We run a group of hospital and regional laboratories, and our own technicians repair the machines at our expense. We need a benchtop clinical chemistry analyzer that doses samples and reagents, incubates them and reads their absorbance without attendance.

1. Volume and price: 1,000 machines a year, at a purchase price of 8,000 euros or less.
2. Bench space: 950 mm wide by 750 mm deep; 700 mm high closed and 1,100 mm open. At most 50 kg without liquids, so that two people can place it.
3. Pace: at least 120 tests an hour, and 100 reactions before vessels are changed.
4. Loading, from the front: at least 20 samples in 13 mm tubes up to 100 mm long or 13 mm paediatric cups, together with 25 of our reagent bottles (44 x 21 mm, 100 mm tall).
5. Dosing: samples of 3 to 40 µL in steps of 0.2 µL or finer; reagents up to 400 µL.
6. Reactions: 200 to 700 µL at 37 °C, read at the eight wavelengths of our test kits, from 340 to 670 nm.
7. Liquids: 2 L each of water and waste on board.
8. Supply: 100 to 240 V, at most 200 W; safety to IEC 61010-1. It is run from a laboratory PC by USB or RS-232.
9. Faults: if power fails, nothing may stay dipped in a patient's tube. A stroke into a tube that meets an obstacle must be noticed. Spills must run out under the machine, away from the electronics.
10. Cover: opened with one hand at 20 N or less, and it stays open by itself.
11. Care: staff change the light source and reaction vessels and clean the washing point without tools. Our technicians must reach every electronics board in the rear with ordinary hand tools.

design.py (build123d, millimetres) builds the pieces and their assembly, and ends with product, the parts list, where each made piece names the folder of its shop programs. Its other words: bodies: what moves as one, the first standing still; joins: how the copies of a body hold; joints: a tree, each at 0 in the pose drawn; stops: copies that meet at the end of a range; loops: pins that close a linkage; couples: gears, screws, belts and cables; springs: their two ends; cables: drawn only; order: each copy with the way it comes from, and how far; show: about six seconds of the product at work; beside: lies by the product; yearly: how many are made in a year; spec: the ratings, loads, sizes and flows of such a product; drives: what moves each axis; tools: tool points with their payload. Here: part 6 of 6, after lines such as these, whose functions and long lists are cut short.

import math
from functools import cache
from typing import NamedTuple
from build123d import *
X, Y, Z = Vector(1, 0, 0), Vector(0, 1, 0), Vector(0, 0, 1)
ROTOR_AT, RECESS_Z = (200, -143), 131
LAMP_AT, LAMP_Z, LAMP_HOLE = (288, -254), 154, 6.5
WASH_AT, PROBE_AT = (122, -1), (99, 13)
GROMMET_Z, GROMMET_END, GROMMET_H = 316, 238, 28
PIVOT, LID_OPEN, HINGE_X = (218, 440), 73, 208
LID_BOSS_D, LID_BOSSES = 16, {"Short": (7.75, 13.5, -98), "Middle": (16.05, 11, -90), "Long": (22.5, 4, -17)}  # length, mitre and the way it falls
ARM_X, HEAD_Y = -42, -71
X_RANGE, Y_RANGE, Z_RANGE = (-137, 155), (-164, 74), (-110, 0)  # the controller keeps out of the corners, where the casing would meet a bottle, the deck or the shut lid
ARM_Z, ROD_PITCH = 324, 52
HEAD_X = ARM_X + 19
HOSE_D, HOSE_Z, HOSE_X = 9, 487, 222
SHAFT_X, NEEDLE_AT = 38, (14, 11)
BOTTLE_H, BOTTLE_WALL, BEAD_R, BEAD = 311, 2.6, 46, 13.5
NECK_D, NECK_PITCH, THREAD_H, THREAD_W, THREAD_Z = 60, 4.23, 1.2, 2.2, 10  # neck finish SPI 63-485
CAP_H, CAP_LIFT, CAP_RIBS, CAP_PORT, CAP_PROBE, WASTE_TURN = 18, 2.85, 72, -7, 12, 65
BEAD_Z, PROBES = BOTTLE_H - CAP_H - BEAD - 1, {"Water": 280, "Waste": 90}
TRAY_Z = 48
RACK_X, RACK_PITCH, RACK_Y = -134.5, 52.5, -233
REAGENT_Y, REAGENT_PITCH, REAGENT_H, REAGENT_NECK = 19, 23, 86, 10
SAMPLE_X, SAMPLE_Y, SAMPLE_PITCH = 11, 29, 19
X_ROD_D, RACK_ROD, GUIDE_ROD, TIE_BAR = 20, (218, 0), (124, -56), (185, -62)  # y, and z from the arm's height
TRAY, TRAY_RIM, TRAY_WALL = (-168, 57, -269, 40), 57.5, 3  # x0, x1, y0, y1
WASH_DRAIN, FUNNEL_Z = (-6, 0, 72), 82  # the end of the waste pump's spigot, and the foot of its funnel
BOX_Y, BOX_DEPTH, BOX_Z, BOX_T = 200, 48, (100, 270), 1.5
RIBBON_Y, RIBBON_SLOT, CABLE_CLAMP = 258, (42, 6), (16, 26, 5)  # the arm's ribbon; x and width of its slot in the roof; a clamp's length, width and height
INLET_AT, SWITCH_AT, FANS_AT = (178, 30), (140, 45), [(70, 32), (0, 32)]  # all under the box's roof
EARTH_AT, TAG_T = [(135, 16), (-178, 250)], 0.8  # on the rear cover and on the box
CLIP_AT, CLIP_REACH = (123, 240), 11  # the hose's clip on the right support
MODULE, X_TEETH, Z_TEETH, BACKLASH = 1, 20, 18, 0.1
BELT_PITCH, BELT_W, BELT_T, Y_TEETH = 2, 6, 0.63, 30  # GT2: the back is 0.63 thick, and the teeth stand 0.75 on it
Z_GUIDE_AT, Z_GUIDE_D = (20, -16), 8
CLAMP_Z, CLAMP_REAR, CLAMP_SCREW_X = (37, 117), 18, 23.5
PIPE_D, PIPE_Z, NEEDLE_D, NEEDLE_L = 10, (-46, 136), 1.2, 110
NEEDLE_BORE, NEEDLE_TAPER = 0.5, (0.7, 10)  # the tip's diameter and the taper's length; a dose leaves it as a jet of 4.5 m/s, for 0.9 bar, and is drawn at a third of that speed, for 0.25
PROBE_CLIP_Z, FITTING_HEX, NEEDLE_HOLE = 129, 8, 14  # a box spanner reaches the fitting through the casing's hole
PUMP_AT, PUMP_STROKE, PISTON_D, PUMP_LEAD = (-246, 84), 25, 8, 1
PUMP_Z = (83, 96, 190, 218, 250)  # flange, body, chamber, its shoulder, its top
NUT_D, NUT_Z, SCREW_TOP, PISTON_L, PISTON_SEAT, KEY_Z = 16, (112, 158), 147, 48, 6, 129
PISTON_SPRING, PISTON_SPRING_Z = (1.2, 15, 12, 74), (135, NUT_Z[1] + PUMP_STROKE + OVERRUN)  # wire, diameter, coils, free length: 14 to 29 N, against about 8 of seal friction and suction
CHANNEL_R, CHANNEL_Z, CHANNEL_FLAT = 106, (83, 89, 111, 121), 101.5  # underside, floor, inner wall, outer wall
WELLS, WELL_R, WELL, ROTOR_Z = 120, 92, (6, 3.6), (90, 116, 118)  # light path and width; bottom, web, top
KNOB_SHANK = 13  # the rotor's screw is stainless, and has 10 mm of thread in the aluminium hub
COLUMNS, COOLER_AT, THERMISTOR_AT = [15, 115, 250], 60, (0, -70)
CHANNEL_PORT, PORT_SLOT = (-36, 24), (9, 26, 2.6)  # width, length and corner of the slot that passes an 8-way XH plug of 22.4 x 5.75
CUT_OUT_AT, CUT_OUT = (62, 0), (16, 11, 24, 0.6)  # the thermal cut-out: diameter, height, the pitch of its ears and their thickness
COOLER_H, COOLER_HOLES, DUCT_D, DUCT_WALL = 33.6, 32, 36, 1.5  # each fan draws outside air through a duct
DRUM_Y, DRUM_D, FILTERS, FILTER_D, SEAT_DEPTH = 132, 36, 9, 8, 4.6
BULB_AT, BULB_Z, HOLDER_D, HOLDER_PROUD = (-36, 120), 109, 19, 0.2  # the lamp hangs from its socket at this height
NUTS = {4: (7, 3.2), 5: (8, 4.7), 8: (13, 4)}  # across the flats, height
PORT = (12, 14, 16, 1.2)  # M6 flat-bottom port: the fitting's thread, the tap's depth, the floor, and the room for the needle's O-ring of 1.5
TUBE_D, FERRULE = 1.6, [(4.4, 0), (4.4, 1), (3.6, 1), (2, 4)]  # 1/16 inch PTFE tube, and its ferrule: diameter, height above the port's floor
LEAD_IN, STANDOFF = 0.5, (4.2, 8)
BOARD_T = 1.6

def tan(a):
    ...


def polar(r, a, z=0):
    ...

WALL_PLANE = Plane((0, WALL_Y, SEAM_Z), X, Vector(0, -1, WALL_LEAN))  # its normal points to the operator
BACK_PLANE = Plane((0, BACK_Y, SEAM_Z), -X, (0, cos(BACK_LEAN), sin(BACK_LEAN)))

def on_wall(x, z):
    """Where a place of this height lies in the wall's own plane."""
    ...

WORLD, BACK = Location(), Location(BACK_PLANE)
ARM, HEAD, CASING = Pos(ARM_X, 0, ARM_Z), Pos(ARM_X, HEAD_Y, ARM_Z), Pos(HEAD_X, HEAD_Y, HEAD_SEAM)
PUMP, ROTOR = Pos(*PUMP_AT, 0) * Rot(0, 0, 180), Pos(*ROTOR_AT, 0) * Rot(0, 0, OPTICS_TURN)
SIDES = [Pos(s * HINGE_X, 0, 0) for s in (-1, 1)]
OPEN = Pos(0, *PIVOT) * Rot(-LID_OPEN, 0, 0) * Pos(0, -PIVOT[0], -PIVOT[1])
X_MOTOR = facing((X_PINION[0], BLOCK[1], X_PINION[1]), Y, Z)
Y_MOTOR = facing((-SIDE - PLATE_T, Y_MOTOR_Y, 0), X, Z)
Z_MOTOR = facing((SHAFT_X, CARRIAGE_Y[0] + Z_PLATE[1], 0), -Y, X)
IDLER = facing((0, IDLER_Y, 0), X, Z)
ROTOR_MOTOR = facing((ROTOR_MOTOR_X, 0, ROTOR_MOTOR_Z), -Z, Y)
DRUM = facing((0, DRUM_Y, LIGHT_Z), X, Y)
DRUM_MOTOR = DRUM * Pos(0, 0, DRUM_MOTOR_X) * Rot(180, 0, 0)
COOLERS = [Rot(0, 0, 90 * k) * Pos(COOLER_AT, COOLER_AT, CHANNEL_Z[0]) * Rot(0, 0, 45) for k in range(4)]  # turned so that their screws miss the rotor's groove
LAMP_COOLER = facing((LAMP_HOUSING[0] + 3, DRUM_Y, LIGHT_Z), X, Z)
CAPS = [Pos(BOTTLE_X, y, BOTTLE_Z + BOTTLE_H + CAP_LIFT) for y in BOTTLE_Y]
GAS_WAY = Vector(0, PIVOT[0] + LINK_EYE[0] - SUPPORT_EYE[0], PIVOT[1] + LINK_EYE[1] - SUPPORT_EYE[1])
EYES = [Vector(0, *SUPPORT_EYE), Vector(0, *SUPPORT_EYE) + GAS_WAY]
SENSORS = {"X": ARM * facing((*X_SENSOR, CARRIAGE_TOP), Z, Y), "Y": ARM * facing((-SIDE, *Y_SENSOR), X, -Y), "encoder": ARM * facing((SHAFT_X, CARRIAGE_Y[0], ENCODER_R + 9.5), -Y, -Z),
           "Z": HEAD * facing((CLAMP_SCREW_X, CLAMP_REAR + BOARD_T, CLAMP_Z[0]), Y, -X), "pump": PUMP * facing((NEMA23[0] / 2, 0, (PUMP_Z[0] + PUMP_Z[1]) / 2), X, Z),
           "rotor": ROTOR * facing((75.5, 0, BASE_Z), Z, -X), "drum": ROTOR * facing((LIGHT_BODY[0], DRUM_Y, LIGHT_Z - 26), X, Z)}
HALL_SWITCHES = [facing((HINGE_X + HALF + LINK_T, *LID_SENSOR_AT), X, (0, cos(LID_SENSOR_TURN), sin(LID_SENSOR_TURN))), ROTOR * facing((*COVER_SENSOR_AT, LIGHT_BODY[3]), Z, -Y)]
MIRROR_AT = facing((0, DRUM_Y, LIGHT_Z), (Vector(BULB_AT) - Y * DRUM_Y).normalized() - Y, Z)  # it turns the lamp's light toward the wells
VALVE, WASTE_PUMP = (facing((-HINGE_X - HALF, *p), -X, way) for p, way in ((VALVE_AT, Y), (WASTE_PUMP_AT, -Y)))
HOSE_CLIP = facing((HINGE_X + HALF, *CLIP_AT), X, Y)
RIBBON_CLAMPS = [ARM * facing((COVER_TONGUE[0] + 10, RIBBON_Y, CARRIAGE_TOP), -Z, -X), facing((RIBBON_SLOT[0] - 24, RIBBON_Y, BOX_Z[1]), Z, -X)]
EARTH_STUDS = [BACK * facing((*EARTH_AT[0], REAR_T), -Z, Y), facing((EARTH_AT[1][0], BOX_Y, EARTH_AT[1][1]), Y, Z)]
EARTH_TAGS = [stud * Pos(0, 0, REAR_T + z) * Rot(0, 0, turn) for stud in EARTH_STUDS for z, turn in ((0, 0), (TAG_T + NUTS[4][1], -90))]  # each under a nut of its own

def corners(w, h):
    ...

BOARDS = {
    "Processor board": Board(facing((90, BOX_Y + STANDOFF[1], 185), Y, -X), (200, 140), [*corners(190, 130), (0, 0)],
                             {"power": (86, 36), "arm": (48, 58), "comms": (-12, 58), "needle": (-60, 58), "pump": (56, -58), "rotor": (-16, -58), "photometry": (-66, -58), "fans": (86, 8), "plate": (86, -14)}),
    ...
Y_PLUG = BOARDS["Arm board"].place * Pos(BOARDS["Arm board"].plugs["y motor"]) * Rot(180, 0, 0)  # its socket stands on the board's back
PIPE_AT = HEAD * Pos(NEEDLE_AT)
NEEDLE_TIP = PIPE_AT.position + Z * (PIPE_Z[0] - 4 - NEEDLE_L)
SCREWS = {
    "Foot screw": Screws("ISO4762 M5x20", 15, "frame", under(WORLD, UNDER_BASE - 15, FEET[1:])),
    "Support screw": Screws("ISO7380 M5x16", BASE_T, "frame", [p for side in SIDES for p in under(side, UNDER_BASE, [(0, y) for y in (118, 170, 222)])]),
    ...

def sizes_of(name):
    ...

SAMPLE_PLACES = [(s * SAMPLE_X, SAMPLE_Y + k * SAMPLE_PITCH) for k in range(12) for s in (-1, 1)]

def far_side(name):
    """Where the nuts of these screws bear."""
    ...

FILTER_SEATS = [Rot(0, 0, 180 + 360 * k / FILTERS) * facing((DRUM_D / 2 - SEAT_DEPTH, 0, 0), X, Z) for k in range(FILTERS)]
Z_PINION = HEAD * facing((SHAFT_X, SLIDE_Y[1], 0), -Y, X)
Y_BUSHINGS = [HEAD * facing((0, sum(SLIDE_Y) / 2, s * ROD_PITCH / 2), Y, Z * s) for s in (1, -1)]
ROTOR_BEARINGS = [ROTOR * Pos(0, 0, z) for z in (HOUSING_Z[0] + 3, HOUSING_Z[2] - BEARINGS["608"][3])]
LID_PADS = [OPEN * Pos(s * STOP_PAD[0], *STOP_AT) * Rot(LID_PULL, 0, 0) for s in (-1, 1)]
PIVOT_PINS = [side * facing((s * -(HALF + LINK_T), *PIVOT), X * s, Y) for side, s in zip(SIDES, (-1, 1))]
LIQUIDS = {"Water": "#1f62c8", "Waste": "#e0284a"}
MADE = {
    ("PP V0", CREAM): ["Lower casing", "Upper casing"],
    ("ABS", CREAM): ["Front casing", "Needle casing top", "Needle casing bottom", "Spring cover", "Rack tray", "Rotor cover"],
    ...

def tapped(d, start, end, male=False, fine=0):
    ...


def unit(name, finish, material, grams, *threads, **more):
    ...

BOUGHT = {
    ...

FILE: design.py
    **{name: {"bought": f"ORING {size}", "material": "rubber FKM"} for name, size in (("Seal O-ring", "10x2"), ("Port O-ring", "2x1.5"), ("Filter cover O-ring", "14x1.5"))},
    "Tube fitting": unit("flangeless nut M6 for 1/16 inch tube", "white plastic", "PEEK", 1, tapped(6, (0, 0, 2), (0, 0, -PORT[0]), True)),
    "Ferrule": unit("flangeless ferrule for 1/16 inch tube in a flat-bottom port", "#3060c0 plastic", "ETFE", 0.1),
    "Valve": unit("three-way solenoid valve 24 V 3 W", "dark grey plastic", "PEEK", 95),
    "Waste pump": unit("diaphragm pump 24 V 4 W", "black plastic", "PP", 170),
    "Mains unit": unit("enclosed power supply 100 to 240 V, 24 V 150 W, with active power factor correction and inrush limiter", "aluminium", "aluminium", 610, *(tapped(3, (x, y, 0), (x, y, 6)) for x, y in corners(120, 60))),
    "Mains inlet": unit("mains inlet IEC 60320 C14 with two 2 A fuses", "black plastic", "PA6 V0", 22),
    "Earth tag": unit("toothed ring terminal M4", "tin", "copper", 0.5),
    "Bottle cap": unit("open-top ribbed screw cap SPI 63-485", "white plastic", "PP", 14),
    "Hose tie": unit("cable tie 2.5 mm", "black plastic", "PA6", 0.2, flexible=True),
    "Hose clip": unit("P-clip 9 mm", "black plastic", "PA6", 0.8),
    "Light sleeve": unit("soft sleeve for a 5 mm LED", "white rubber", "silicone", 0.1),
    "Ribbon clamp": unit("self-adhesive flat cable clamp for 18 mm", "grey plastic", "PA6", 1.5),
    **{f"{name} probe": unit(f"level probe, stainless rod 3 x {length}", "black plastic", "stainless steel 316", 2 + length // 18) for name, length in PROBES.items()},
    **{f"{name} stud": unit("soft push-in marker stud 6 mm", f"{colour} plastic", "TPE", 0.2) for name, colour in LIQUIDS.items()},
    "Dip tube": unit("dip tube 3.2 x 300 with a sintered inlet filter", "white plastic", "PTFE", 6),
    "Cap liner": unit("flat sealing ring 52 x 59 x 1", "white rubber", "silicone", 0.8),
    "Cap grommet": unit("tube grommet 8 mm", "black rubber", "rubber EPDM", 2),
    "Waste coupling": unit("self-closing elbow coupling for 2.5 mm tube, panel mount M8 x 1", "white plastic", "PP", 7, tapped(8, (0, 0, 1), (0, 0, -8), True, fine=1)),
    "Coupling nut": unit("thin panel nut M8 x 1", "white plastic", "PP", 0.4, tapped(8, (0, 0, 0), (0, 0, NUTS[8][1]), fine=1)),
    "Sample cup": unit("paediatric sample cup 13 mm", "clear", "PS", 1, prop=True),
    **{f"{name} reagent": unit("reagent bottle 50 mL", f"{colour} plastic", "HDPE", 60, prop=True)
       for name, colour in (("Blue", "#4f86d8"), ("White", "#dfe6dc"), ("Yellow", "#dcdc46"), ("Pink", "#e88ab4"), ("Red", "#d6285a"))},
}
PIECES = {name: {"folder": name.lower().replace(" ", "_"), "material": material, "finish": finish} for (material, finish), names in MADE.items() for name in names}
PIECES |= {f"{name} cap disc": {"folder": "cap_disc", "material": "PP", "finish": f"{colour} plastic"} for name, colour in LIQUIDS.items()} | BOUGHT
for name, male, start, end in (("Lead screw", True, NUT_Z[0] + 1, SCREW_TOP), ("Piston support", False, NUT_Z[0], NUT_Z[0] + 14), ("Needle fitting", True, 2, PORT[0]),
                               ("Rotor screw", True, ROTOR_Z[2] - KNOB_SHANK, ROTOR_Z[2] - 2), ("Rotor hub", False, ROTOR_Z[1] - KNOB_SHANK - 1.5, ROTOR_Z[1] + 1.5)):
    PIECES[name]["threads"] = [tapped(6, (0, 0, start), (0, 0, end), male)]
PIECES["Heated pipe"]["threads"] = [tapped(6, (0, 0, z), (0, 0, z + PORT[1] * s)) for z, s in zip(PIPE_Z, (1, -1))]


def one(*names):
    return [f"{name}-1" for name in names]


def some(name, *numbers):
    return [f"{name}-{k}" for k in numbers]


def every(name, count=0):
    return some(name, *range(1, 1 + (count or len(SCREWS[name].seats))))


# ---- What moves as one
BOSSES = [f"{kind} lid boss-{k}" for k in (1, 2) for kind in LID_BOSSES]
BODIES = {
    "frame": one("Base plate"),
    "lid": [*one("Lid", "Lid band", "Left blade", "Right blade"), *BOSSES, *every("Lid magnet", 2), *every("Lid pad", 2), *every("Lid insert", 6), *every("Hinge link", 4), *every("Pivot bush", 2), *every("Link dowel", 2),
            *every("Link nut", 4), *every("Pad nut", 4), *some("Eye pin", 3, 4), *some("Eye clip", 3, 4)],
    **{f"{side} spring {part}": some(f"Gas spring {part}", k) for k, side in ((1, "left"), (2, "right")) for part in ("rod", "tube")},
    "arm": [*one("X carriage", "X motor block", "Block dowel", "Guide rod bushing", "X motor", "Y motor plate", "Y motor", "Y belt", "Return pulley bearing", "Return pulley spacer", "Return pulley nut", "End plate",
                 "Z motor plate", "Z motor", "Y stop", "Y buffer", "Return spring", "Spring plate", "Spring cover", "Board cover", "Ribbon clamp", "Arm board"),
            *every("Cover insert", 2), *every("Rack rod bushing", 2), *every("Guide rod circlip", 2), *every("Y rod", 2), *some("Photosensor", 1, 2, 3), *some("Standoff", 18, 19, 20, 21)],
    "x pinion": one("X motor shaft", "X pinion"),
    "y pulley": one("Y motor shaft", "Y pulley"),
    "return pulley": one("Return pulley"),
    "z shaft": one("Z motor shaft", "Z coupling", "Encoder disc", "Square shaft", "Return spring arbor"),
    "head": [*one("Y carriage", "Rack pad", "Belt clamp", "Y flag", "Needle casing top", "Needle casing bottom", "Bushing spacer", "Bushing retainer", "Z buffer"), "Flag-2",
             *every("Y bushing", 2), *every("Y circlip", 4), *every("Z bushing", 2), *every("Pinion bearing", 2), *every("Casing lug", 2)],
    "z pinion": [*one("Z pinion", "Pinion clip"), *every("Pinion bearing ring", 2)],
    "needle": [*one("Z guide", "Guide washer", "Z rack", "Top bracket", "Heated pipe", "Needle fitting", "Needle", "Tube fitting", "Ferrule", "Port O-ring", "Needle board", "Hose tie", "Probe clip"),
               *every("Pipe clamp", 2), *every("Heater", 2), "Photosensor-4"],
    "lead screw": one("Pump motor shaft", "Lead screw", "Thrust bearing ring"),
    "piston": one("Piston support", "Piston", "Pump flag"),
    "rotor drive": one("Rotor motor shaft", "Drive pulley"),
    "rotor": [*one("Rotor shaft", "Rotor hub", "Rotor carrier", "Rotor key", "Reaction rotor", "Rotor screw", "Rotor pulley", "Pulley hub", "Rotor pulley washer", "Rotor lock washer", "Inner spacer"), *every("Rotor bearing ring", 2)],
    "drum": [*one("Filter drum", "Filter blank", "Drum disc", "Drum bearing ring", "Drum motor shaft"), *every("Filter", FILTERS - 1)],
}
for name, screws in SCREWS.items():
    BODIES[screws.body] += every(name)


def joined(how, host, *copies):
    return [[copy, host if host[-1].isdigit() else f"{host}-1", how] for copy in copies]


REAGENT_BOTTLES = [*every("Blue reagent", 3), "White reagent-1", *every("Yellow reagent", 3), "Pink reagent-1", *every("Red reagent", 2)]
# Set screws, and all screws on parts that move, go in with thread locker, which is not listed
JOINS = [
    *joined("press", "Upper casing", *every("Wall insert", 4), *some("Post insert", 3, 4)), *joined("press", "Lower casing", *every("Post insert", 2)), *joined("glue", "Lid", *BOSSES), *joined("press", "Lid", *every("Lid pad", 2)),
    *([insert, boss, "press"] for insert, boss in zip(every("Lid insert", 6), BOSSES)),
    *joined("press", "Upper casing", "Light sleeve-1"), *joined("press", "Light sleeve", "Front light-1"), *joined("press", "Front casing", *every("Grommet", 2)), *joined("glue", "Rack tray", "Sensing plate-1"),
    *joined("press", "Electronics box", *every("Standoff", 9), *every("Box nut", 4), "Earth stud-2"), *joined("press", "Base plate", *some("Standoff", *range(10, 18))),
    *joined("press", "Board cover", *some("Standoff", *range(18, 22))), *joined("press", "Rear cover", *some("Standoff", *range(22, 26)), "Earth stud-1"),
    *joined("snap", "Rear cover", "Mains inlet-1", "Mains switch-1"), *joined("glue", "Hinge link-4", *every("Lid magnet", 2)), *joined("glue", "Rotor cover", "Cover magnet-1"),
    *(join for k in range(4) for join in joined("press", f"Hinge link-{k + 1}", f"Pivot bush-{k // 2 + 1}", f"Link dowel-{k // 2 + 1}")),
    *joined("snap", "Guide rod bushing", *every("Guide rod circlip", 2)), *joined("snap", "Y bushing-1", *some("Y circlip", 1, 2)), *joined("snap", "Y bushing-2", *some("Y circlip", 3, 4)),
    *joined("press", "Spring cover", *every("Cover insert", 2)), *joined("glue", "End plate", "Y buffer-1"), *joined("press", "X carriage", "Rack rod bushing-1", "Block dowel-1"), *joined("press", "X motor block", "Rack rod bushing-2"), *joined("glue", "Z coupling", "Encoder disc-1"),

    *joined("press", "Y carriage", "Pinion bearing-2"), *joined("press", "Z pinion", *every("Pinion bearing ring", 2)), *joined("snap", "Z pinion", "Pinion clip-1"), *joined("glue", "Y carriage", "Z buffer-1"),
    *joined("clamp", "Heated pipe", *every("Pipe clamp", 2), "Probe clip-1"), *joined("glue", "Heated pipe", *every("Heater", 2)), *joined("braze", "Needle fitting", "Needle-1"), *joined("tie", "Top bracket", "Hose tie-1"),
    *joined("press", "Pump flange", "Thrust bearing-1"), *joined("press", "Lead screw", "Thrust bearing ring-1"), *joined("glue", "Piston support", "Piston-1", "Pump flag-1"),
    *joined("glue", "Heating channel", "Insulation-1", "Thermistor-1"), *joined("press", "Heating channel", "Harness plug-1"), *joined("press", "Bearing housing", *every("Rotor bearing", 2)),
    *joined("press", "Rotor shaft", *every("Rotor bearing ring", 2)), *joined("glue", "Rotor shaft", "Rotor hub-1"), *joined("press", "Rotor carrier", "Rotor key-1"),
    *joined("overmould", "Pulley hub", "Rotor pulley-1"), *joined("solder", "Photometry board", "Photodiode-1"),
    *joined("press", "Filter drum", *every("Filter", FILTERS - 1), "Filter blank-1", "Drum bearing ring-1"), *joined("glue", "Filter drum", "Drum disc-1"),
    *joined("press", "Lighting body", "Drum bearing-1", "Filter cover O-ring-1"), *joined("press", "Filter cover", "Filter cover O-ring-1"), *joined("glue", "Mirror bracket", "Mirror-1"),
    *joined("glue", "Lighting body", "Lens-1", "Light seal-1"),
    *joined("press", "Lamp holder", "Lamp key-1"), *joined("glue", "Lamp holder", "Lamp socket-1"), *joined("press", "Lamp socket", "Lamp-1"),
    *joined("press", "Adjustment pin", "Pin seal-1"), *joined("press", "Wash station", "Wash seal-1", "Overflow tube-1"), *joined("rests", "Wash station", "Wash cup-1"), *joined("press", "Drain nipple", "Drain tube-1"),
    *joined("rests", "Upper casing", *every("Bottle", 2)), *joined("glue", "Board cover", "Ribbon clamp-1"), *joined("glue", "Electronics box", "Ribbon clamp-2"), *joined("press", "Cap grommet", "Dip tube-1"),
    *joined("snap", "Water cap disc", "Cap grommet-1", "Water probe-1"), *joined("snap", "Waste cap disc", "Waste probe-1"),
    *(join for k, name in enumerate(LIQUIDS, 1) for join in (*joined("press", f"Bottle-{k}", f"{name} stud-1"), *joined("snap", f"Bottle cap-{k}", f"{name} cap disc-1"))),
    *joined("rests", "Rack tray", *every("Reagent rack", 3), "Sample rack-1"), *joined("rests", "Sample rack", *every("Sample cup", len(SAMPLE_PLACES))),
    *joined("rests", "Reagent rack-3", *REAGENT_BOTTLES),
]


# ---- Axes
def xyz(v):
    return [round(c, 4) for c in Vector(v)]


def way_of(place):
    return Plane(place).z_dir


def joint(name, kind, on, place, way=None, moves=None, **more):
    return {"name": name, "type": kind, "on": on, "moves": moves or name, "at": xyz(place.position), "axis": xyz(way or way_of(place)), **more}


JOINTS = [
    joint("X", "slide", "frame", ARM * Pos(0, *RACK_ROD), X, "arm", range=list(X_RANGE)),
    joint("Y", "slide", "arm", Y_BUSHINGS[0], Y, "head", range=list(Y_RANGE)),
    joint("Z", "slide", "head", HEAD * Pos(Z_GUIDE_AT), Z, "needle", range=list(Z_RANGE)),
    joint("pump", "slide", "frame", PUMP * Pos(0, 0, NUT_Z[1]), Z, "piston", range=[0, PUMP_STROKE]),
    joint("rotor", "hinge", "frame", ROTOR_BEARINGS[1]),
    joint("drum", "hinge", "frame", ROTOR * DRUM),
    joint("x pinion", "hinge", "arm", ARM * X_MOTOR),
    joint("y pulley", "hinge", "arm", ARM * Y_MOTOR),
    joint("return pulley", "hinge", "arm", ARM * IDLER),
    joint("z shaft", "hinge", "arm", ARM * Z_MOTOR, Y),
    joint("z pinion", "hinge", "head", Z_PINION, Y),
    joint("lead screw", "hinge", "frame", PUMP * Pos(0, 0, PUMP_Z[1])),
    joint("rotor drive", "hinge", "frame", ROTOR * ROTOR_MOTOR, Z),
    joint("lid", "hinge", "frame", Pos(0, *PIVOT), X, range=[0, LID_OPEN], holds_by=["Gas spring tube-1", "Gas spring rod-1"]),
    *(joint(f"{name} spring rod", "hinge", "frame", side * Pos(EYES[0]), X, range=[-10, 10]) for name, side in zip(("left", "right"), SIDES)),
    *(joint(f"{name} spring tube", "slide", f"{name} spring rod", side * Pos(EYES[1]), GAS_WAY.normalized(), range=[-45, 0]) for name, side in zip(("left", "right"), SIDES)),
]
COUPLES = [
    {"follows": "x pinion", "drive": "X", "ratio": -360 / (math.pi * MODULE * X_TEETH), "between": one("X pinion", "X rack rod")},
    {"follows": "y pulley", "drive": "Y", "ratio": 360 / (BELT_PITCH * Y_TEETH), "between": one("Y pulley", "Belt clamp"), "belt": "Y belt-1"},
    {"follows": "return pulley", "drive": "y pulley", "between": one("Return pulley", "Y pulley"), "belt": "Y belt-1"},
    {"follows": "z pinion", "drive": "Z", "ratio": 360 / (math.pi * MODULE * Z_TEETH), "between": one("Z pinion", "Z rack")},
    {"follows": "z shaft", "drive": "z pinion", "ratio": 1, "between": one("Square shaft", "Z pinion")},
    {"follows": "lead screw", "drive": "pump", "ratio": -360 / PUMP_LEAD, "between": one("Lead screw", "Piston support")},
    {"follows": "rotor drive", "drive": "rotor", "between": one("Drive pulley", "Rotor pulley"), "belt": "Rotor belt-1"},
]
DRIVES = [{"joint": name, "by": one(f"{by} motor", f"{by} motor shaft"), "rated": rated, "peak": peak, "speed": speed} for name, by, rated, peak, speed in (
    ("X", "X", 35, 52, 400), ("Y", "Y", 18, 26, 400), ("Z", "Z", 19, 27, 300), ("pump", "Pump", 300, 600, 17.5), ("rotor", "Rotor", 1.9, 2.8, 90), ("drum", "Drum", 0.35, 0.55, 360))]


# ---- Order of assembly
def put(way, travel, *copies):
    return {"put": [c if c[-1].isdigit() or c[0] == "@" else f"{c}-1" for c in copies], "from": xyz(way), "travel": travel}


def led_in(copies, *moves):
    """The moves are those of the way out."""
    return {"put": put(Z, 0, *copies)["put"], "path": [xyz(move) for move in moves]}


def first(*copies):
    return {"put": one(*copies)}


def group(name, way, travel, *steps):
    return [{"group": name, "steps": list(steps)}, put(way, travel, f"@{name}")]


def each(name, places, travel, sign=1, start=1):
    """One step for each way from which these copies come."""
    ways = {}
    for k, place in enumerate(places, start):
        ways.setdefault(tuple(xyz(way_of(place) * sign)), []).append(f"{name}-{k}")
    return [put(way, travel, *copies) for way, copies in ways.items()]


def drive(*names, only=()):
    steps = [step for name in names for step in each(name, SCREWS[name].seats, sizes_of(name)[2] + 4 + SCREWS[name].grip * ("4026" in SCREWS[name].size))]
    steps = [step | {"put": [c for c in step["put"] if not only or int(c.split("-")[-1]) in only]} for step in steps]
    return [step for step in steps if step["put"]]


def capped(k, name, *fittings):
    """The steps that fit out a bottle."""
    cap = {"group": f"{name} cap", "steps": [{"put": [f"Bottle cap-{k}"]}, put(-Z, 25, f"{name} cap disc"), put(-Z, 25, f"Cap liner-{k}"), *fittings]}
    screwed_on = led_in([f"@{name} cap"], Z * 4 * NECK_PITCH, Z * BOTTLE_H) | {"lead": NECK_PITCH, "at": xyz(CAPS[k - 1].position)}
    return [put(-Y, 10, f"{name} stud"), cap, screwed_on, put(Z, PROBES[name] + 10, f"{name} probe")]


def earthed(k):
    """The steps that fit out an earth stud."""
    way = way_of(EARTH_STUDS[k - 1])
    return [put(-way, 15, f"Earth stud-{k}"), *(put(way, 15, copy) for copy in (f"Earth tag-{2 * k - 1}", f"Earth nut-{k}", f"Earth tag-{2 * k}", f"Earth lock nut-{k}"))]


def linked(k, *more):
    """The steps that press a hinge's two links together on bush and dowel, and pin them between the cheeks."""
    links = group(f"links {k}", Z, 40, {"put": [f"Hinge link-{2 * k - 1}"]}, put(X, 10, f"Pivot bush-{k}", f"Link dowel-{k}"), put(X, 10, f"Hinge link-{2 * k}"), *more)
    return [*links, put(-way_of(PIVOT_PINS[k - 1]), 25, f"Pivot pin-{k}"), put(-Y, 25, f"Pivot clip-{k}")]


def side_of(place):
    return Plane(place).x_dir


DRUM_WAY = way_of(ROTOR * DRUM)
HEAD_STEPS = [
    first("Y carriage"), put(Y, 35, *every("Y bushing", 2)), put(-Y, 10, "Y circlip-1", "Y circlip-3"), put(Y, 10, "Y circlip-2", "Y circlip-4"),
    put(Z, 75, "Z bushing-2"), put(Z, 50, "Bushing spacer"), put(Z, 30, "Z bushing-1"), put(Z, 10, "Bushing retainer"), *drive("Retainer screw"), put(-Z, 15, "Z buffer"),
    put(-Y, 10, "Pinion bearing-2", "Pinion bearing ring-2"),
    # A sleeve presses the rear bearing onto the pinion by its inner ring. The front bearing's inner ring then lies on a hollow anvil, whose floor stops the journal.
    *group("z pinion", Y, 30, first("Z pinion"), put(-Y, 25, "Pinion bearing-1", "Pinion bearing ring-1")),
    put(-Y, 10, "Pinion clip"), put(Y, 10, "Rack pad"), *drive("Rack pad screw"), put(Y, 10, "Belt clamp"), *drive("Belt clamp screw"),
    put(Z, 90, "Z guide"), put(-Z, 10, "Guide washer"), *drive("Guide stop screw"), put(Y, 15, "Z rack"), put(Z, 10, "Top bracket"), *drive("Guide screw", "Z rack screw"), {"put": ["Hose tie-1"], "in_place": "tied"},
    *group("probe", Y, 30, first("Heated pipe"), put(Z, 30, "Pipe clamp-2"), put(-Z, 165, "Heater-2"), put(-Z, 95, "Pipe clamp-1"), put(-Z, 85, "Heater-1"), put(Z, 15, "Probe clip"),
           put(Z, 20, "Ferrule-1"), put(-Z, 20, "Port O-ring"), put(Z, 20, "Tube fitting-1")),
    put(Y, 10, "Needle board"), put(Y, 10, "Photosensor-4"), *drive("Lower clamp screw", "Upper clamp screw"),
    put(-X, 40, "Flag-2"), *drive("Z flag screw"), put(-Y, 20, *every("Casing lug", 2)), *drive("Lug screw"),
]
GANTRY_STEPS = [
    first("X carriage"), put(-X, 35, "Rack rod bushing-1"), put(X, 10, "Block dowel"), put(X, 10, "X motor block"), put(X, 35, "Rack rod bushing-2"),
    put(X, 300, "X rack rod"), *drive("Block screw"), *group("x drive", -Y, 45, first("X motor", "X motor shaft"), put(Y, 30, "X pinion"), *drive("X pinion screw")), put(-Y, 110, *every("X motor screw")),
    put(-X, 45, "Guide rod bushing"), put(-X, 12, "Guide rod circlip-1"), put(X, 12, "Guide rod circlip-2"),
    *group("z drive", X, 30, first("Z motor plate"), put(Y, 25, "Z motor", "Z motor shaft"), *drive("Z motor screw"),
           *group("encoder", -Y, 20, first("Z coupling"), put(Y, 8, "Encoder disc")), *drive("Coupling screw", only=[1]), put(Z, 20, "Photosensor-3"), *drive("Arm sensor screw", only=[3]),
           put(-Y, 10, "Y stop"), *drive("Y stop screw")),
    *drive("Z plate screw"), put(-Y, 50, *every("Y rod", 2)), *drive("Y rod screw"),
    *group("y drive", -X, 35, first("Y motor plate"), put(-X, 25, "Y motor", "Y motor shaft"), *drive("Y motor screw"), put(X, 22, "Y pulley"), *drive("Y pulley screw"),
           put(X, 10, "Photosensor-2"), *drive("Arm sensor screw", only=[2])),
    *drive("Y plate screw"), put(Z, 10, "Photosensor-1"), *drive("Arm sensor screw", only=[1]),
    *group("head", -Y, 300, *HEAD_STEPS), put(-Y, 10, "End plate"), *drive("End plate screw"), put(Y, 10, "Y buffer"),
    put(-Y, 25, "Return pulley spacer"), put(-Y, 30, "Return pulley", "Return pulley bearing"), *drive("Idler screw"), put(X, 9, "Return pulley nut"), {"put": ["Y belt-1"], "in_place": "threaded"},
    put(-X, 15, "Y flag"), *drive("Y flag screw"),
    put(-Y, 400, "Square shaft"), *drive("Coupling screw", only=[2]), put(-Y, 30, "Return spring", "Return spring arbor"), put(-Y, 15, "Spring plate"), *drive("Spring plate screw"),
    *drive("Arbor screw"),  # with the needle up and the arbor wound four turns
    *group("junction", Z, 20, first("Board cover"), put(-Z, 8, "Ribbon clamp"), put(Z, 10, *some("Standoff", *range(18, 22))), put(-Z, 15, "Arm board"), *drive("Arm board screw")), *drive("Board cover screw"),
    put(X, 300, "X guide rod"), put(-X, 20, "X support-1"), put(X, 20, "X support-2"), put(Y, 120, "Tie bar"), *drive("Tie screw", "X rod screw"), put(X, 6, "Flag-1"), *drive("X flag screw"),
]
HINGE_STEPS = [
    put(-X, 10, "Hinge cheek-1", "Hinge cheek-3"), put(X, 10, "Hinge cheek-2", "Hinge cheek-4"), *drive("Cheek screw"), *each("Cheek nut", far_side("Cheek screw"), 10),
    put(-X, 15, *every("Eye pin", 2)), put(X, 20, "Gas spring tube-1", "Gas spring rod-1"), put(X, 20, "Gas spring tube-2", "Gas spring rod-2"), put(X, 8, *every("Eye washer", 2)), put(-Y, 25, *every("Eye clip", 2)),
    *linked(1), *linked(2, put(X, 6, *every("Lid magnet", 2))), put(-X, 15, *some("Eye pin", 3, 4)), put(-Y, 25, *some("Eye clip", 3, 4)), put(X, 10, "Hall switch-1"), *drive("Sensor screw", only=[4]),
]
PUMP_STEPS = [
    first("Pump flange"), put(Z, 10, "Thrust bearing", "Thrust bearing ring"), put(Z, 15, "Lead screw"), put(Z, 40, "Piston support"), put(Z, 15, "Piston"), put(Z, 70, "Piston spring"),
    put(Z, 110, "Pump body"), *drive("Pump body screw"), put(-Z, 30, "Pump motor", "Pump motor shaft"), *drive("Pump motor screw", "Lead screw set screw"),
    put(Z, 15, "Piston seal"), put(Z, 15, "Seal O-ring"), put(Z, 15, "Pump chamber"), *drive("Chamber screw"), put(Z, 20, "Ferrule-2"), put(Z, 20, "Tube fitting-2"),
    put(-X, 20, "Pump flag"), put(-Z, 15, "Photosensor-5"), *drive("Sensor screw", only=[1]),
    put(-Z, 10, *some("Column", 4, 5, 6, 7)),
]
ROTOR_STEPS = [
    first("Heating channel"), put(-Z, 10, "Thermistor"), put(-Z, 10, "Drain nipple"),
    *group("spindle", -Z, 10, first("Bearing housing"), put(Z, 35, "Rotor bearing-1", "Rotor bearing ring-1"), put(Z, 30, "Bearing spacer"), put(Z, 30, "Inner spacer"),
           put(Z, 10, "Rotor bearing-2", "Rotor bearing ring-2")),
    *drive("Housing screw"), put(-Z, 10, "Thermal cut-out"), *drive("Cut-out screw"),
    put(-Z, 10, *every("Peltier cell", 4)), put(-Z, 10, *every("Cooler", 4)), put(-Z, 20, *every("Cooler spring", 8)), *drive("Cooler screw"),
    put(-Z, 10, *every("Cooler fan", 4)), put(-Z, 10, *every("Cooler duct", 4)), *drive("Cooler fan screw"), put(Z, 30, *every("Board spacer", 2)),
    *group("detector", Z, 30, first("Photometry board"), put(Z, 5, "Photodiode")), *drive("Photometry board screw"), put(-Z, 10, "Harness plug"), put(Z, 15, "Channel cover"), *drive("Channel cover screw"),
    *group("rotor shaft", Z, 85, first("Rotor hub"), put(-Z, 20, "Rotor shaft"), *drive("Rotor hub screw"), put(Z, 6, "Rotor carrier"), *drive("Carrier screw"), put(Z, 6, "Rotor key")),
    *group("rotor pulley", -Z, 35, first("Pulley hub"), put(-Z, 10, "Rotor pulley")), put(-Z, 5, "Rotor pulley washer"), put(-Z, 5, "Rotor lock washer"), *drive("Rotor pulley screw", "Pulley hub screw"),
    put(-Z, 10, *some("Column", 1, 2, 3)), put(-Z, 15, "Drain tube"), put(Z, 45, "Insulation"),
]
OPTICS_STEPS = [
    first("Lighting body"), put(-Plane(ROTOR).y_dir, 12, "Lens"), put(-Plane(ROTOR).y_dir, 6, "Light seal"), put(-Z, 10, *every("Short column", 3)),
    *group("drum", -DRUM_WAY, 70, first("Filter drum"), *each("Filter", [ROTOR * DRUM * s for s in FILTER_SEATS[:-1]], 8), *each("Filter blank", [ROTOR * DRUM * FILTER_SEATS[-1]], 8),
           put(-DRUM_WAY, 10, "Drum bearing", "Drum bearing ring")),
    put(DRUM_WAY, 15, "Drum disc"), put(-Z, 20, "Photosensor-7"), *drive("Sensor screw", only=[3]), put(DRUM_WAY, 10, *every("Drum motor spacer", 4)),
    put(DRUM_WAY, 30, "Drum motor", "Drum motor shaft"), *drive("Drum motor screw", "Drum screw"),
    *group("lamp housing", -DRUM_WAY, 35, first("Lamp housing"), put(DRUM_WAY, 15, "Mirror bracket"), *drive("Mirror screw"), put(way_of(ROTOR * MIRROR_AT), 6, "Mirror")),
    put(-DRUM_WAY, 10, "Lamp cooler"), *drive("Lamp housing screw"), put(-DRUM_WAY, 10, "Cooler fan-5"), *drive("Lamp fan screw"), put(Z, 10, "Hall switch-2"), *drive("Sensor screw", only=[5]),
]
ORDER = [
    first("Base plate"), put(-Z, 10, *some("Standoff", *range(10, 18))), put(Z, 15, "Pump board", "Rotor board"), *drive("Board screw", only=range(10, 18)),
    put(Z, 15, *every("Rotor plate spacer", 2)),
    *group("rotor drive", Z, 30, first("Rotor motor plate"), put(Z, 25, "Rotor motor", "Rotor motor shaft"), *drive("Rotor motor screw"), put(-Z, 22, "Drive pulley"), *drive("Drive pulley screw")),
    *group("rotor", Z, 60, *ROTOR_STEPS), *drive("Column screw", only=[1, 2, 3]),
    {"put": ["Rotor belt-1"], "in_place": "wound"}, *drive("Rotor plate screw"),  # the endless belt comes up through the base; the motor's plate is then drawn out and locked
    put(side_of(ROTOR), 50, "Photosensor-6"), *drive("Sensor screw", only=[2]),
    *group("photometer", Z, 100, *OPTICS_STEPS), *drive("Column screw", only=[8, 9, 10]),
    *group("pump", Z, 20, *PUMP_STEPS), *drive("Column screw", only=[4, 5, 6, 7]),
    *group("tray", Z, 20, first("Rack tray"), put(-Z, 25, "Sensing plate")), *drive("Tray screw"),
    *group("wash station", Z, 20, first("Wash station"), put(-Z, 70, "Overflow tube"), put(Z, 8, "Wash seal")), *drive("Wash station screw"), put(Z, 20, "Adjustment pin"), *drive("Column screw", only=[11]), put(Z, 8, "Pin seal"),
    *group("gantry", Z, 250, *GANTRY_STEPS, *HINGE_STEPS, put(-X, 10, "Valve", "Waste pump"), *drive("Valve screw", "Waste pump screw"),
           put(X, 10, "Hose clip"), *drive("Hose clip screw")), *drive("Support screw"),
    *group("electronics", Y, 100, first("Electronics box"), put(-Y, 10, *every("Standoff", 9)), *each("Box nut", far_side("Box screw"), 6), *earthed(2),
           put(Y, 50, "Mains unit"), *drive("Mains unit screw"), put(Z, 8, "Ribbon clamp-2")), *drive("Box screw"),
    *group("lower casing", -Z, 200, first("Lower casing"), put(Z, 12, *every("Post insert", 2))), put(-Z, 10, *every("Foot", 3)), *drive("Foot screw"),
    *group("levelling foot", -Z, 20, first("Levelling foot"), put(Z, 25, "Foot nut"), put(Z, 20, "Foot washer")),
    {"group": "upper casing", "steps": [first("Upper casing"), put(WALL_PLANE.z_dir, 8, *every("Wall insert", 4)), put(-Z, 12, *some("Post insert", 3, 4)), put(-Z, 15, "Light sleeve"), put(-Z, 15, "Front light")]},
    {"put": ["@upper casing"], "path": [[0, 0, 150], [0, -70, 0], [0, 0, 350]]}, *drive("Deck screw", "Tower screw", "Post screw"),
    {"put": ["Front casing-1"], "turn": {"at": [0, 20, 382], "axis": [1, 0, 0], "angle": -45}, "path": [[0, 0, -16], [0, -420, 0]]}, *drive("Front casing screw"),
    put(-X, 45, "Grommet-1"), put(X, 45, "Grommet-2"),
    put(Y, 100, "Processor board", "Power board"), *drive("Board screw", only=range(1, 10)),
    *group("rear cover", BACK_PLANE.z_dir, 40, first("Rear cover"), *earthed(1), put(BACK_PLANE.z_dir, 10, *some("Standoff", *range(22, 26))), put(-BACK_PLANE.z_dir, 12, "Communications board"),
           *drive("Board screw", only=range(18, 22)), put(BACK_PLANE.z_dir, 30, "Mains inlet", "Mains switch"), put(-BACK_PLANE.z_dir, 10, *every("Case fan", 2)), *drive("Fan screw"),
           *each("Fan nut", far_side("Fan screw"), 12)),
    *drive("Rear cover screw"),
    *group("lid", Z, 50, first("Lid"), *each("Lid pad", LID_PADS, 12, -1), put(way_of(OPEN) * -1, 30, *BOSSES), *each("Lid insert", SCREWS["Band screw"].seats, 10),
           *group("lid arms", way_of(OPEN) * -1, 30, first("Lid band"), put(way_of(OPEN) * -1, 20, "Left blade", "Right blade"), *drive("Pad screw"), *each("Pad nut", far_side("Pad screw"), 10)),
           *drive("Band screw")),
    *drive("Link screw"), *each("Link nut", far_side("Link screw"), 10),
    *group("spring cover", -Y, 40, first("Spring cover"), put(Y, 15, *every("Cover insert", 2))), *drive("Spring cover screw"),
    led_in(["Needle casing bottom"], Z * -95, Y * -110, (-55, 0, 20), (-55, 0, 80), Z * 30, Y * -250), {"group": "needle", "steps": [first("Needle fitting"), put(-Z, 8, "Needle")]},
    led_in(["@needle"], Z * -16, Y * 20, Z * 45, Y * 10, Z * 215) | {"aside": {"Needle casing bottom-1": [0, 0, -95]}},  # it is screwed in while the shell hangs low
    put(Z, 200, "Needle casing top"), *drive("Needle casing screw"),
    *group("lamp", Z, 110, first("Lamp holder"), put(Plane(ROTOR).y_dir, 8, "Lamp key"), put(-Z, 12, "Lamp socket"), put(-Z, 10, "Lamp")), put(Z, 90, "Lamp tab"), put(Z, 90, "Thumb screw"),
    {"group": "filter cover", "steps": [first("Filter cover"), put(-Z, 8, "Filter cover O-ring")]}, put(Z, 90, "@filter cover"),
    put(Z, 70, "Wash cup"), led_in(["Reaction rotor"], Z * 110, Y * -300), led_in(["Rotor screw"], Z * 110, Y * -250),
    {"group": "samples", "steps": [first("Sample rack"), put(Z, 25, *every("Sample cup", len(SAMPLE_PLACES)))]}, {"group": "reagents", "steps": [{"put": ["Reagent rack-3"]}, put(Z, 75, *REAGENT_BOTTLES)]},
    *(led_in([rack], Z * 5, X * -k * RACK_PITCH, Z * 110, Y * -400) for k, rack in ((3, "@reagents"), (2, "@samples"), (1, "Reagent rack-2"))), led_in(["Reagent rack-1"], Z * 115, Y * -400),
    {"group": "waste bottle", "steps": [{"put": ["Bottle-2"]}, *capped(2, "Waste", put(Z, 15, "Waste coupling"), put(-Z, 25, "Coupling nut"))]}, led_in(["@waste bottle"], Z * 140, Y * -400),
    {"group": "water bottle", "steps": [first("Bottle"), *capped(1, "Water", put(Z, 10, "Cap grommet"), put(-Z, 40, "Dip tube"))]}, led_in(["@water bottle"], Z * 140, Y * -300),
    *group("rotor cover", Z, 20, first("Rotor cover"), put(-Z, 8, "Cover magnet")),
]


def over(x, y):
    """The arm's axes when the needle is over this place."""
    return {"X": x - ARM_X - NEEDLE_AT[0], "Y": y - HEAD_Y - NEEDLE_AT[1]}


SHOW = [{"move": move, "seconds": seconds} for move, seconds in (
    (over(RACK_X + 3 * RACK_PITCH + REAGENT_NECK, RACK_Y + REAGENT_Y + 2 * REAGENT_PITCH), 0.6), ({"Z": -95, "pump": PUMP_STROKE}, 0.6), ({"pump": 6}, 0.5), ({"Z": 0}, 0.4),
    (over(RACK_X + 2 * RACK_PITCH - SAMPLE_X, RACK_Y + SAMPLE_Y + 9 * SAMPLE_PITCH), 0.6), ({"Z": -55}, 0.3), ({"pump": 4}, 0.2), ({"Z": 0}, 0.3),
    (over(ROTOR_AT[0] - WELL_R, ROTOR_AT[1]) | {"rotor": 90}, 0.7), ({"Z": -48}, 0.3), ({"pump": PUMP_STROKE}, 0.6), ({"Z": 0}, 0.3),
    (over(*WASH_AT) | {"rotor": 180, "drum": 200, "pump": 0}, 0.7), ({"Z": -56}, 0.3), ({"pump": PUMP_STROKE}, 0.4), ({"Z": 0}, 0.3), ({"X": 0, "Y": 0, "drum": 360, "pump": 0}, 0.6))]


# ---- Cables and tubes
def run(d, points, body="frame"):
    """Straight legs between these points, with a bend of four diameters, and 5 mm at least, at each corner."""
    points = [Vector(p) for p in points]
    ways = [(b - a).normalized() for a, b in zip(points, points[1:])]
    marks = [(points[0], ways[0])]
    for corner, a, b in zip(points[1:-1], ways, ways[1:]):
        reach = max(4 * d, 5) * tan(a.get_angle(b) / 2)
        marks += [(corner - a * reach, a), (corner + b * reach, b)] * (reach > 0.2)
    return [[body, xyz(at), xyz(way)] for at, way in [*marks, (points[-1], ways[-1])]]


def free(d, finish, *marks):
    """A loop that hangs free: body, place and direction of each mark."""
    return {"d": d, "finish": finish, "through": [[body, xyz(at), xyz(Vector(way).normalized())] for body, at, way in marks]}


def lead(d, finish, *points, body="frame"):
    return {"d": d, "finish": finish, "through": run(d, points, body)}


def pair(d, finishes, *points, body="frame", spread=1):
    """Two cores side by side: out and back, or the two coils of a motor."""
    points, side = [Vector(p) for p in points], Vector(1, 1, 1) * 0.37 * d
    ends = [(points[1] - points[0]).normalized(), (points[-1] - points[-2]).normalized()]
    shifts = [side - ends[0] * side.dot(ends[0]), *[side] * (len(points) - 2), (side - ends[1] * side.dot(ends[1])) * spread]
    return [lead(d, finish, *(p + shift * s for p, shift in zip(points, shifts)), body=body) for finish, s in zip(finishes, (1, -1))]


def into(name, plug, rise=16):
    """The last two points of a lead that ends in this plug."""
    return [(BOARDS[name].place * Pos(*BOARDS[name].plugs[plug], BOARD_T + z)).position for z in (rise, 0)]


def out_of(name, plug, rise=16):
    return into(name, plug, rise)[::-1]


def at(place, *points):
    return [(place * Pos(p)).position for p in points]


def off_tag(k, rise):
    return at(EARTH_TAGS[k], (0, -12, TAG_T), (0, -12, rise))


def to_processor(plug, y):
    """Under the electronics box, and in at its open rear."""
    end = into("Processor board", plug)[1]
    return [(end.X, y, 88), (end.X, 256, 88), (end.X, 256, end.Z), end]


def cooler_ring(d, z, half, plug, guarded=False):
    """Four Peltier cells in series, guarded by the thermal cut-out between the last and the first; or their four fans side by side."""
    near, line, _ = (COOLERS[0] * Pos(-6, half)).position
    links = [lead(d, RED, *at(ROTOR * Rot(0, 0, a), (near, line, z), (-near, line, z))) for a in ((90, 180) if guarded else (90, 180, 270))]
    (x, _), tab = CUT_OUT_AT, CHANNEL_Z[0] + 1 - CUT_OUT[1]
    links += [lead(d, RED, *at(ROTOR, (line, s * near, z), (x, s * 30, z), (x, s * 22, tab), (x, s * CUT_OUT[0], tab))) for s in (1, -1) if guarded]
    return links + [lead(d, colour, *at(ROTOR, (s * near, line, z), (s * 4 - 24, line, z), (s * 4 - 24, 84, min(z, 70)), (s * 4 - 40, 112, 58)), *into("Rotor board", plug)) for s, colour in ((1, RED), (-1, BLACK))]


BLACK, RED, GREY, TWISTED, PTFE, EARTH = "black rubber", "#b8281e plastic", "grey plastic", "#a8502a plastic", "white plastic", "#78a828 plastic"
COILS, POWER, SIGNAL, RIBBON = (TWISTED, "#2f7a48 plastic"), (RED, BLACK), (GREY, BLACK), (GREY, GREY)
MAINS = (-6, "#6a3c1e plastic"), (6, "#2850b4 plastic")  # live and neutral, each beside the middle
WATER_CAP, WASTE_CAP = (place.position for place in CAPS)
LEFT_GROMMET, RIGHT_GROMMET = (WALL_PLANE.from_local_coords(on_wall(s * HOSE_X, GROMMET_Z)) for s in (-1, 1))
VALVE_PORTS = [at(VALVE, (x, 20, 12), (x, 36, 12)) for x in (-7, 0, 7)]
WASTE_PORTS = [at(WASTE_PUMP, (-21, 28, z))[0] for z in (9, 23)]
WASH_SPIGOT = Vector(WASH_AT) + WASH_DRAIN
HOSE_START, (HOSE_ABOVE, HOSE_END) = Vector(HEAD_X + 31, HEAD_Y, HOSE_Z), at(HOSE_CLIP, *((-CLIP_REACH, y, HOSE_D / 2 + 1) for y in (36, -12)))


def arm_ribbon(lift):
    """One of the two bands, 13 ways each, that lie on each other. From clamp to clamp it is a rolling loop, 310 long, which unrolls on the
    box's roof at half the arm's speed,  and stays between the supports over the whole of X."""
    length, _, height = CABLE_CLAMP
    (upper, inlet), (lower, _) = (at(clamp, *((s * length / 2, 0, height / 2 + lift) for s in (1, -1))) for clamp in RIBBON_CLAMPS)
    r, bend, side = (upper.Z - lower.Z) / 2, upper.X + X_RANGE[0] / 2, Y * lift
    plug, below = (p + side for p in out_of("Arm board", "ribbon", 10 + lift))
    moving = run(1, [plug, below, Vector(below.X, RIBBON_Y - 50, below.Z), inlet + X * (10 + lift), upper], "arm")
    crest, socket = into("Processor board", "arm", RIBBON_Y - BOX_Y - STANDOFF[1] - BOARD_T)
    fixed = run(1, [Vector(bend, RIBBON_Y, lower.Z), Vector(RIBBON_SLOT[0] + lift, RIBBON_Y, lower.Z), crest + X * lift, socket + X * lift])
    return {"d": 1, "finish": GREY, "through": [*moving, ["frame", xyz((bend - r, RIBBON_Y, lower.Z + r)), xyz(-Z)], *fixed]}


def through_grommet(x, z, back):
    return [LEFT_GROMMET + (x, -26, z - 2.6), LEFT_GROMMET + (x, back, z + back / 10)]


# Supply rails. Mains, 100 to 240 V, 2 A fuses: inlet, switch, mains unit; rear cover and box have an earth stud each. The switch stops everything, and opening the lid stops the arm.
# With a power factor of 0.99 and 87 % efficiency, the mains unit draws 1.5 A at 100 V for the 131 W of warm-up, 1.75 A at its full rating, and 0.8 A at 230 V.
# 24 V, 6.3 A from the mains unit: six stepper drivers (1 to 1.4 A each), Peltier bridge (2 A), needle heaters (0.5 A), valve and waste pump (0.3 A), all on the processor board;
# the hose to the needle and the ribbon to the pump board have a fuse of 0.75 A each.
# The X, Y and Z drivers get their 24 V through the contacts of two relays in series. Each half of the lid's Hall switch holds one of them, by a wire of its own through pump board and ribbon, whatever the controller does.
# From the power board: 12 V, 0.6 A for the seven fans (fuse 1 A); 6 V, 1.7 A for the lamp (fuse 2.5 A). From the processor board's own regulator: 5 V, 0.5 A for logic and sensors (fuse 1 A).
# X, Y and Z motors, X and Y home sensors and the Z encoder: arm board, then its ribbon. Heaters, thermistors, level signal and Z home: needle board, then the hose.
# The level signal leaves the pipe by its clip and a screened lead; the needle board drives that screen and the heaters' at the signal's own voltage.
# Pump motor and home, valve, waste pump, lid switch and bottle levels: pump board, then its ribbon.
# Rotor and drum motors and homes, Peltier cells, their fans, lamp and its fan, thermistor, cover switch and front light: rotor board, then its ribbon.
# The thermal cut-out on the channel lies in series with the Peltier cells, and opens them at 50 C whatever thermistor, controller or bridge do.
CABLES = [
    free(HOSE_D, BLACK, ("needle", HOSE_START, X), ("frame", (326, -48, 322), (0.1, 0.25, -1)), ("frame", RIGHT_GROMMET + (0, -14, -0.5), (0, 1, 0.05)), ("frame", RIGHT_GROMMET + Y * 12, Y),
         ("frame", HOSE_ABOVE, -Z), ("frame", HOSE_END, -Z)),
    lead(TUBE_D, PTFE, HOSE_START, *at(PIPE_AT, (0, 0, HOSE_Z - ARM_Z), (0, 0, PIPE_Z[1] - PORT[2])), body="needle"),
    *pair(1.2, POWER, HOSE_START, (-2, -65, HOSE_Z - 3), (-7, -46, 460), *into("Needle board", "hose", 9), body="needle"),
    # The fixed Z flag passes behind the board's left edge, so the leads keep to the board, and reach the pipe round its ends or close round that edge.
    *pair(0.8, POWER, *out_of("Needle board", "heaters", 13), *at(PIPE_AT, (10, 21, CLAMP_Z[0] - 14), (11, 0, CLAMP_Z[0] - 14), (PIPE_D / 2 + 0.5, 0, CLAMP_Z[0] - 14)), body="needle"),
    *pair(0.8, POWER, *out_of("Needle board", "heaters", 11), *at(PIPE_AT, (7, 17, 68), (4.5, 10.5, 80), (1, 10, 88), (0.5, PIPE_D / 2 + 0.5, 94)), body="needle"),
    *pair(0.8, SIGNAL, *at(SENSORS["Z"], (-4, 0, 1), (-8, 0, 3), (-8, 0, 14)), *into("Needle board", "home", 14), body="needle"),
    lead(1.2, GREY, *out_of("Needle board", "heaters", 12), *at(PIPE_AT, (7, 20, 95), (7, 17, PROBE_CLIP_Z), (11, 0, PROBE_CLIP_Z), (PIPE_D / 2 + 0.5, 0, PROBE_CLIP_Z)), body="needle"),
    *pair(1.6, POWER, HOSE_END + X * 2, HOSE_END + (2, 0, -16), (224, 92, 140), (224, 92, 88), *to_processor("needle", 92)),
    lead(TUBE_D, PTFE, *VALVE_PORTS[0], (-226, 96, 169), (218, 96, 169), HOSE_END + (-2, 0, -24), HOSE_END - X * 2),
    lead(TUBE_D, PTFE, *VALVE_PORTS[1], (-246, 140, 169), (-246, 140, 275), *at(PUMP, (0, 0, 275), (0, 0, PUMP_Z[4] - PORT[2]))),

    lead(3, PTFE, WATER_CAP + (CAP_PORT, 0, 16), WATER_CAP + (CAP_PORT, 0, 74), (-220, -76, 378), *through_grommet(2.6, 1.2, 30), (-220, 89, 152), (-226, 147, 152), VALVE_PORTS[2][0]),
    lead(4, "clear", WASH_SPIGOT, (WASH_SPIGOT.X, WASH_AT[1], 45), (70, WASH_AT[1], 45), (70, 90, 45), (-190, 90, 45), (-190, 90, 138), (-223, 94, 138), WASTE_PORTS[0] + Z * 25, WASTE_PORTS[0]),
    lead(4, "clear", WASTE_PORTS[1], WASTE_PORTS[1] + Z * 186, (-237, 106, 312), *through_grommet(-2.2, -1, 20)[::-1], (-232, -10, 350), *(WASTE_CAP + X * CAP_PORT + polar(r, WASTE_TURN, 24) for r in (30, 14))),
    *(lead(1.5, BLACK, cap + (CAP_PROBE, 0, 16), cap + (CAP_PROBE, 0, high), (-222, cap.Y + 22, cap.Z + high - 8), via, *through_grommet(x, z, 22), (-196 + x, 80, 290), (-196 + x, 80, 60),
           *into("Pump board", "levels")) for cap, high, via, x, z in ((WATER_CAP, 40, (-223, -30, 390), 1.4, -2.6), (WASTE_CAP, 32, (-226, -10, 380), -1.2, 3.4))),

    *map(arm_ribbon, (0.5, -0.5)),
    *pair(1.6, COILS, *at(ARM * X_MOTOR, (0, 33.2, -35.5), (0, 41, -35.5)), (43, 156, 347), *into("Arm board", "x motor"), body="arm"),
    *pair(1.6, COILS, *at(ARM * Z_MOTOR, (27.15, 0, -29), (47, 0, -29)), (43, 128, 349.4), *into("Arm board", "z motor", 14), body="arm"),
    *pair(1.6, COILS, *at(ARM * Y_MOTOR, (27.15, 0, -29), (66, 0, -29)), *at(Y_PLUG, (0, 0, 25), (0, 0, 0)), body="arm"),
    *pair(1, SIGNAL, *at(SENSORS["X"], (-4, 0, 1), (-14, 0, 4)), (-20, 204, 378), (-20, 204, 352), *into("Arm board", "x home", 11), body="arm"),
    *pair(1, SIGNAL, *at(SENSORS["Y"], (5, -3, 9), (5, -12, 9)), (-30, 87, 332), (-30, 87, 376), (-18, 90, 376), (26, 92, 376), (26, 106, 352), *into("Arm board", "y home", 11), body="arm"),
    *pair(1, SIGNAL, *at(SENSORS["encoder"], (-4, 0, 1), (-14, 0, 3)), (28, 90, 369), (28, 108, 352), *into("Arm board", "encoder", 11), body="arm"),

    *pair(1, RIBBON, *out_of("Pump board", "ribbon", 48), *to_processor("pump", 141)),
    *pair(1.6, COILS, *at(PUMP, (0, 33.2, 47.5), (0, 54, 47.5)), (-200, 30, 47.5), (-200, 66, 56), *into("Pump board", "motor")),
    *pair(1, SIGNAL, *at(SENSORS["pump"], (-4, 0, 1), (-14, 0, 5)), (-262, 140, 44), (-220, 140, 37), (-220, 98, 37), (-186, 98, 50), *into("Pump board", "home")),
    *pair(1.2, POWER, *at(VALVE, (0, -42, 12), (0, -52, 12)), (-222, 98, 257), (-198, 98, 240), (-198, 98, 70), *into("Pump board", "valve", 26)),
    *pair(1.2, POWER, *at(WASTE_PUMP, (34, 14, 17), (34, 26, 17)), (-218, 99, 112), (-184, 99, 100), *into("Pump board", "waste", 36)),
    *pair(1, SIGNAL, *at(HALL_SWITCHES[0], (9, 3, 2), (9, 16, 4)), (226, 194, 380), (228, 100, 300), (228, 100, 78), (-60, 100, 78), *into("Pump board", "lid", 38), spread=4),

    *pair(1, RIBBON, *out_of("Rotor board", "ribbon", 48), *to_processor("rotor", 99)),
    *pair(1.6, COILS, *at(ROTOR * ROTOR_MOTOR, (27.15, 0, -29), (41, 0, -29)), (78, -40, 62), (78, 50, 62), *into("Rotor board", "motor", 22)),
    *pair(1.6, COILS, *at(ROTOR * DRUM_MOTOR, (0, 33.2, -35.5), (0, 50, -35.5)), (262, 81, 56), *into("Rotor board", "drum")),
    *cooler_ring(1.5, CHANNEL_Z[0] - 1.5, 12.5, "peltier", guarded=True), *cooler_ring(1.2, 54, 20, "fans"),
    *pair(1.2, POWER, *at(ROTOR * LAMP_COOLER, (0, -20, 5 - COOLER_H), (0, -34, 5 - COOLER_H)), *into("Rotor board", "fans", 24)),
    *(lead(1.6, BLACK, *at(ROTOR, (x, y, BULB_Z + 9), (x, y, 152), (x - 9.5, y + 9.5, 152), (x - 9.5, y + 9.5, 124), (x - 9.5, y + 44, 124), (x - 9.5, y + 44, 66)), *into("Rotor board", "lamp", 30))
      for x, y in ((-33.8, 119), (-35, 117.2))),
    *pair(1, SIGNAL, *at(HALL_SWITCHES[1], (-4, 0, 1.2), (-46, 0, 1.2), (-46, 0, -60)), *into("Rotor board", "cover", 24), spread=4),
    *pair(1, SIGNAL, *at(SENSORS["rotor"], (-4, 0, 1), (-16, 0, 4)), (295, -110, 38), (290, -50, 38), (250, 30, 44), (112, 30, 54), *into("Rotor board", "home")),
    *pair(1, SIGNAL, *at(SENSORS["drum"], (-4, 0, 1), (-20, 0, 3)), (256, 34, 50), (130, 34, 58), *into("Rotor board", "drum home")),
    *pair(1, SIGNAL, *at(ROTOR, (*THERMISTOR_AT, CHANNEL_Z[1] - 10), (*THERMISTOR_AT, 66), (26, -30, 66), (26, 30, 66), (0, 90, 52), (-4, 170, 52)), *into("Rotor board", "thermistor")),
    *pair(1, POWER, (*LAMP_AT, LAMP_Z - 4), (*LAMP_AT, 124), (304, -228, 110), (318, -150, 52), (318, -70, 41), (270, 60, 46), *into("Rotor board", "light")),
    *pair(1.5, SIGNAL, *out_of("Photometry board", "processor", 14), *at(ROTOR, (*CHANNEL_PORT, 107.6), (*CHANNEL_PORT, 70), (-14, 84, 70), (-52, 110, 68), (-52, 166, 68)), *to_processor("photometry", 50)),
    *pair(1, SIGNAL, (20, 20, TRAY_Z - TRAY_WALL - 0.5), (20, 20, 38), (4, 256, 38), *into("Processor board", "plate", 52)),

    *(lead(2.4, colour, *at(BACK, *((INLET_AT[0] + x, INLET_AT[1] + 6, z) for z in (-24.5, -38 - x / 3)), *((SWITCH_AT[0] - x / 2, SWITCH_AT[1] + 1.2, z) for z in (-38 - x / 3, -15.6)))) for x, colour in MAINS),
    *(lead(2.4, colour, *at(BACK, *((SWITCH_AT[0] - x / 2, SWITCH_AT[1] - 1.2, z) for z in (-15.6, -30))), (x / 2 - 152, 256, 205), (-178, 246 + x / 2, 180 + x), (-178, 215.5, 180 + x)) for x, colour in MAINS),
    lead(2.4, EARTH, *at(BACK, (INLET_AT[0], INLET_AT[1] - 8, -24.5), (INLET_AT[0], INLET_AT[1] - 8, -36)), *off_tag(0, 36)[::-1]),
    lead(2.4, EARTH, *off_tag(1, 24), *off_tag(2, 52)[::-1]),
    lead(2.4, EARTH, *off_tag(3, 40), (-178, 248, 196), (-178, 215.5, 196)),
    *pair(2.2, POWER, (-178, 215.5, 140), (-178, 248, 140), *into("Power board", "in", 38)),
    *pair(2.2, POWER, *out_of("Power board", "out", 22), *into("Processor board", "power", 22)),
    *pair(1, RIBBON, *out_of("Processor board", "comms", 40), *at(BOARDS["Communications board"].place, (36, -16, -16), (36, -16, 0))),
    *(core for x, y in FANS_AT for core in pair(1, POWER, *at(BACK, (x, y - 30, -12), (x, y - 42, -12)), *into("Processor board", "fans", 46))),
]

product = {
    "name": "Benchtop clinical chemistry analyzer",
    "yearly": 1000,
    "pieces": PIECES,
    "bodies": BODIES,
    "joins": JOINS,
    "joints": JOINTS,
    "stops": [{"joint": "lid", "at": 0, "between": ["Hinge link-1", "X support-1"]}, {"joint": "lid", "at": LID_OPEN, "between": one("Lid pad", "Upper casing")}],
    "loops": [{"between": [f"{name} spring tube", "lid"], "at": xyz(side.position + EYES[1]), "axis": xyz(X)} for name, side in zip(("left", "right"), SIDES)],
    "couples": COUPLES,
    "drives": DRIVES,
    "springs": [{"copy": "Piston spring-1", "from": ["piston", [*PUMP_AT, PISTON_SPRING_Z[0]]], "to": ["frame", [*PUMP_AT, PISTON_SPRING_Z[1]]]}],
    "tools": [{"on": "Needle-1", "at": xyz(NEEDLE_TIP), "payload_kg": 0.0005}],
    "cables": CABLES,
    "order": ORDER,
    "show": SHOW,
    "beside": one("Rotor cover", "Cover magnet"),
    "spec": {"grams": 45000, "volts": 230, "watts": 150, "hot": dict.fromkeys(every("Heater", 2), 45),
             "flows": [{"of": "water", "bar": 3, "in": xyz(PIPE_AT.position + Z * (PIPE_Z[1] + 12)), "out": xyz(NEEDLE_TIP + Z), "bore": NEEDLE_BORE - 0.1}]},
}
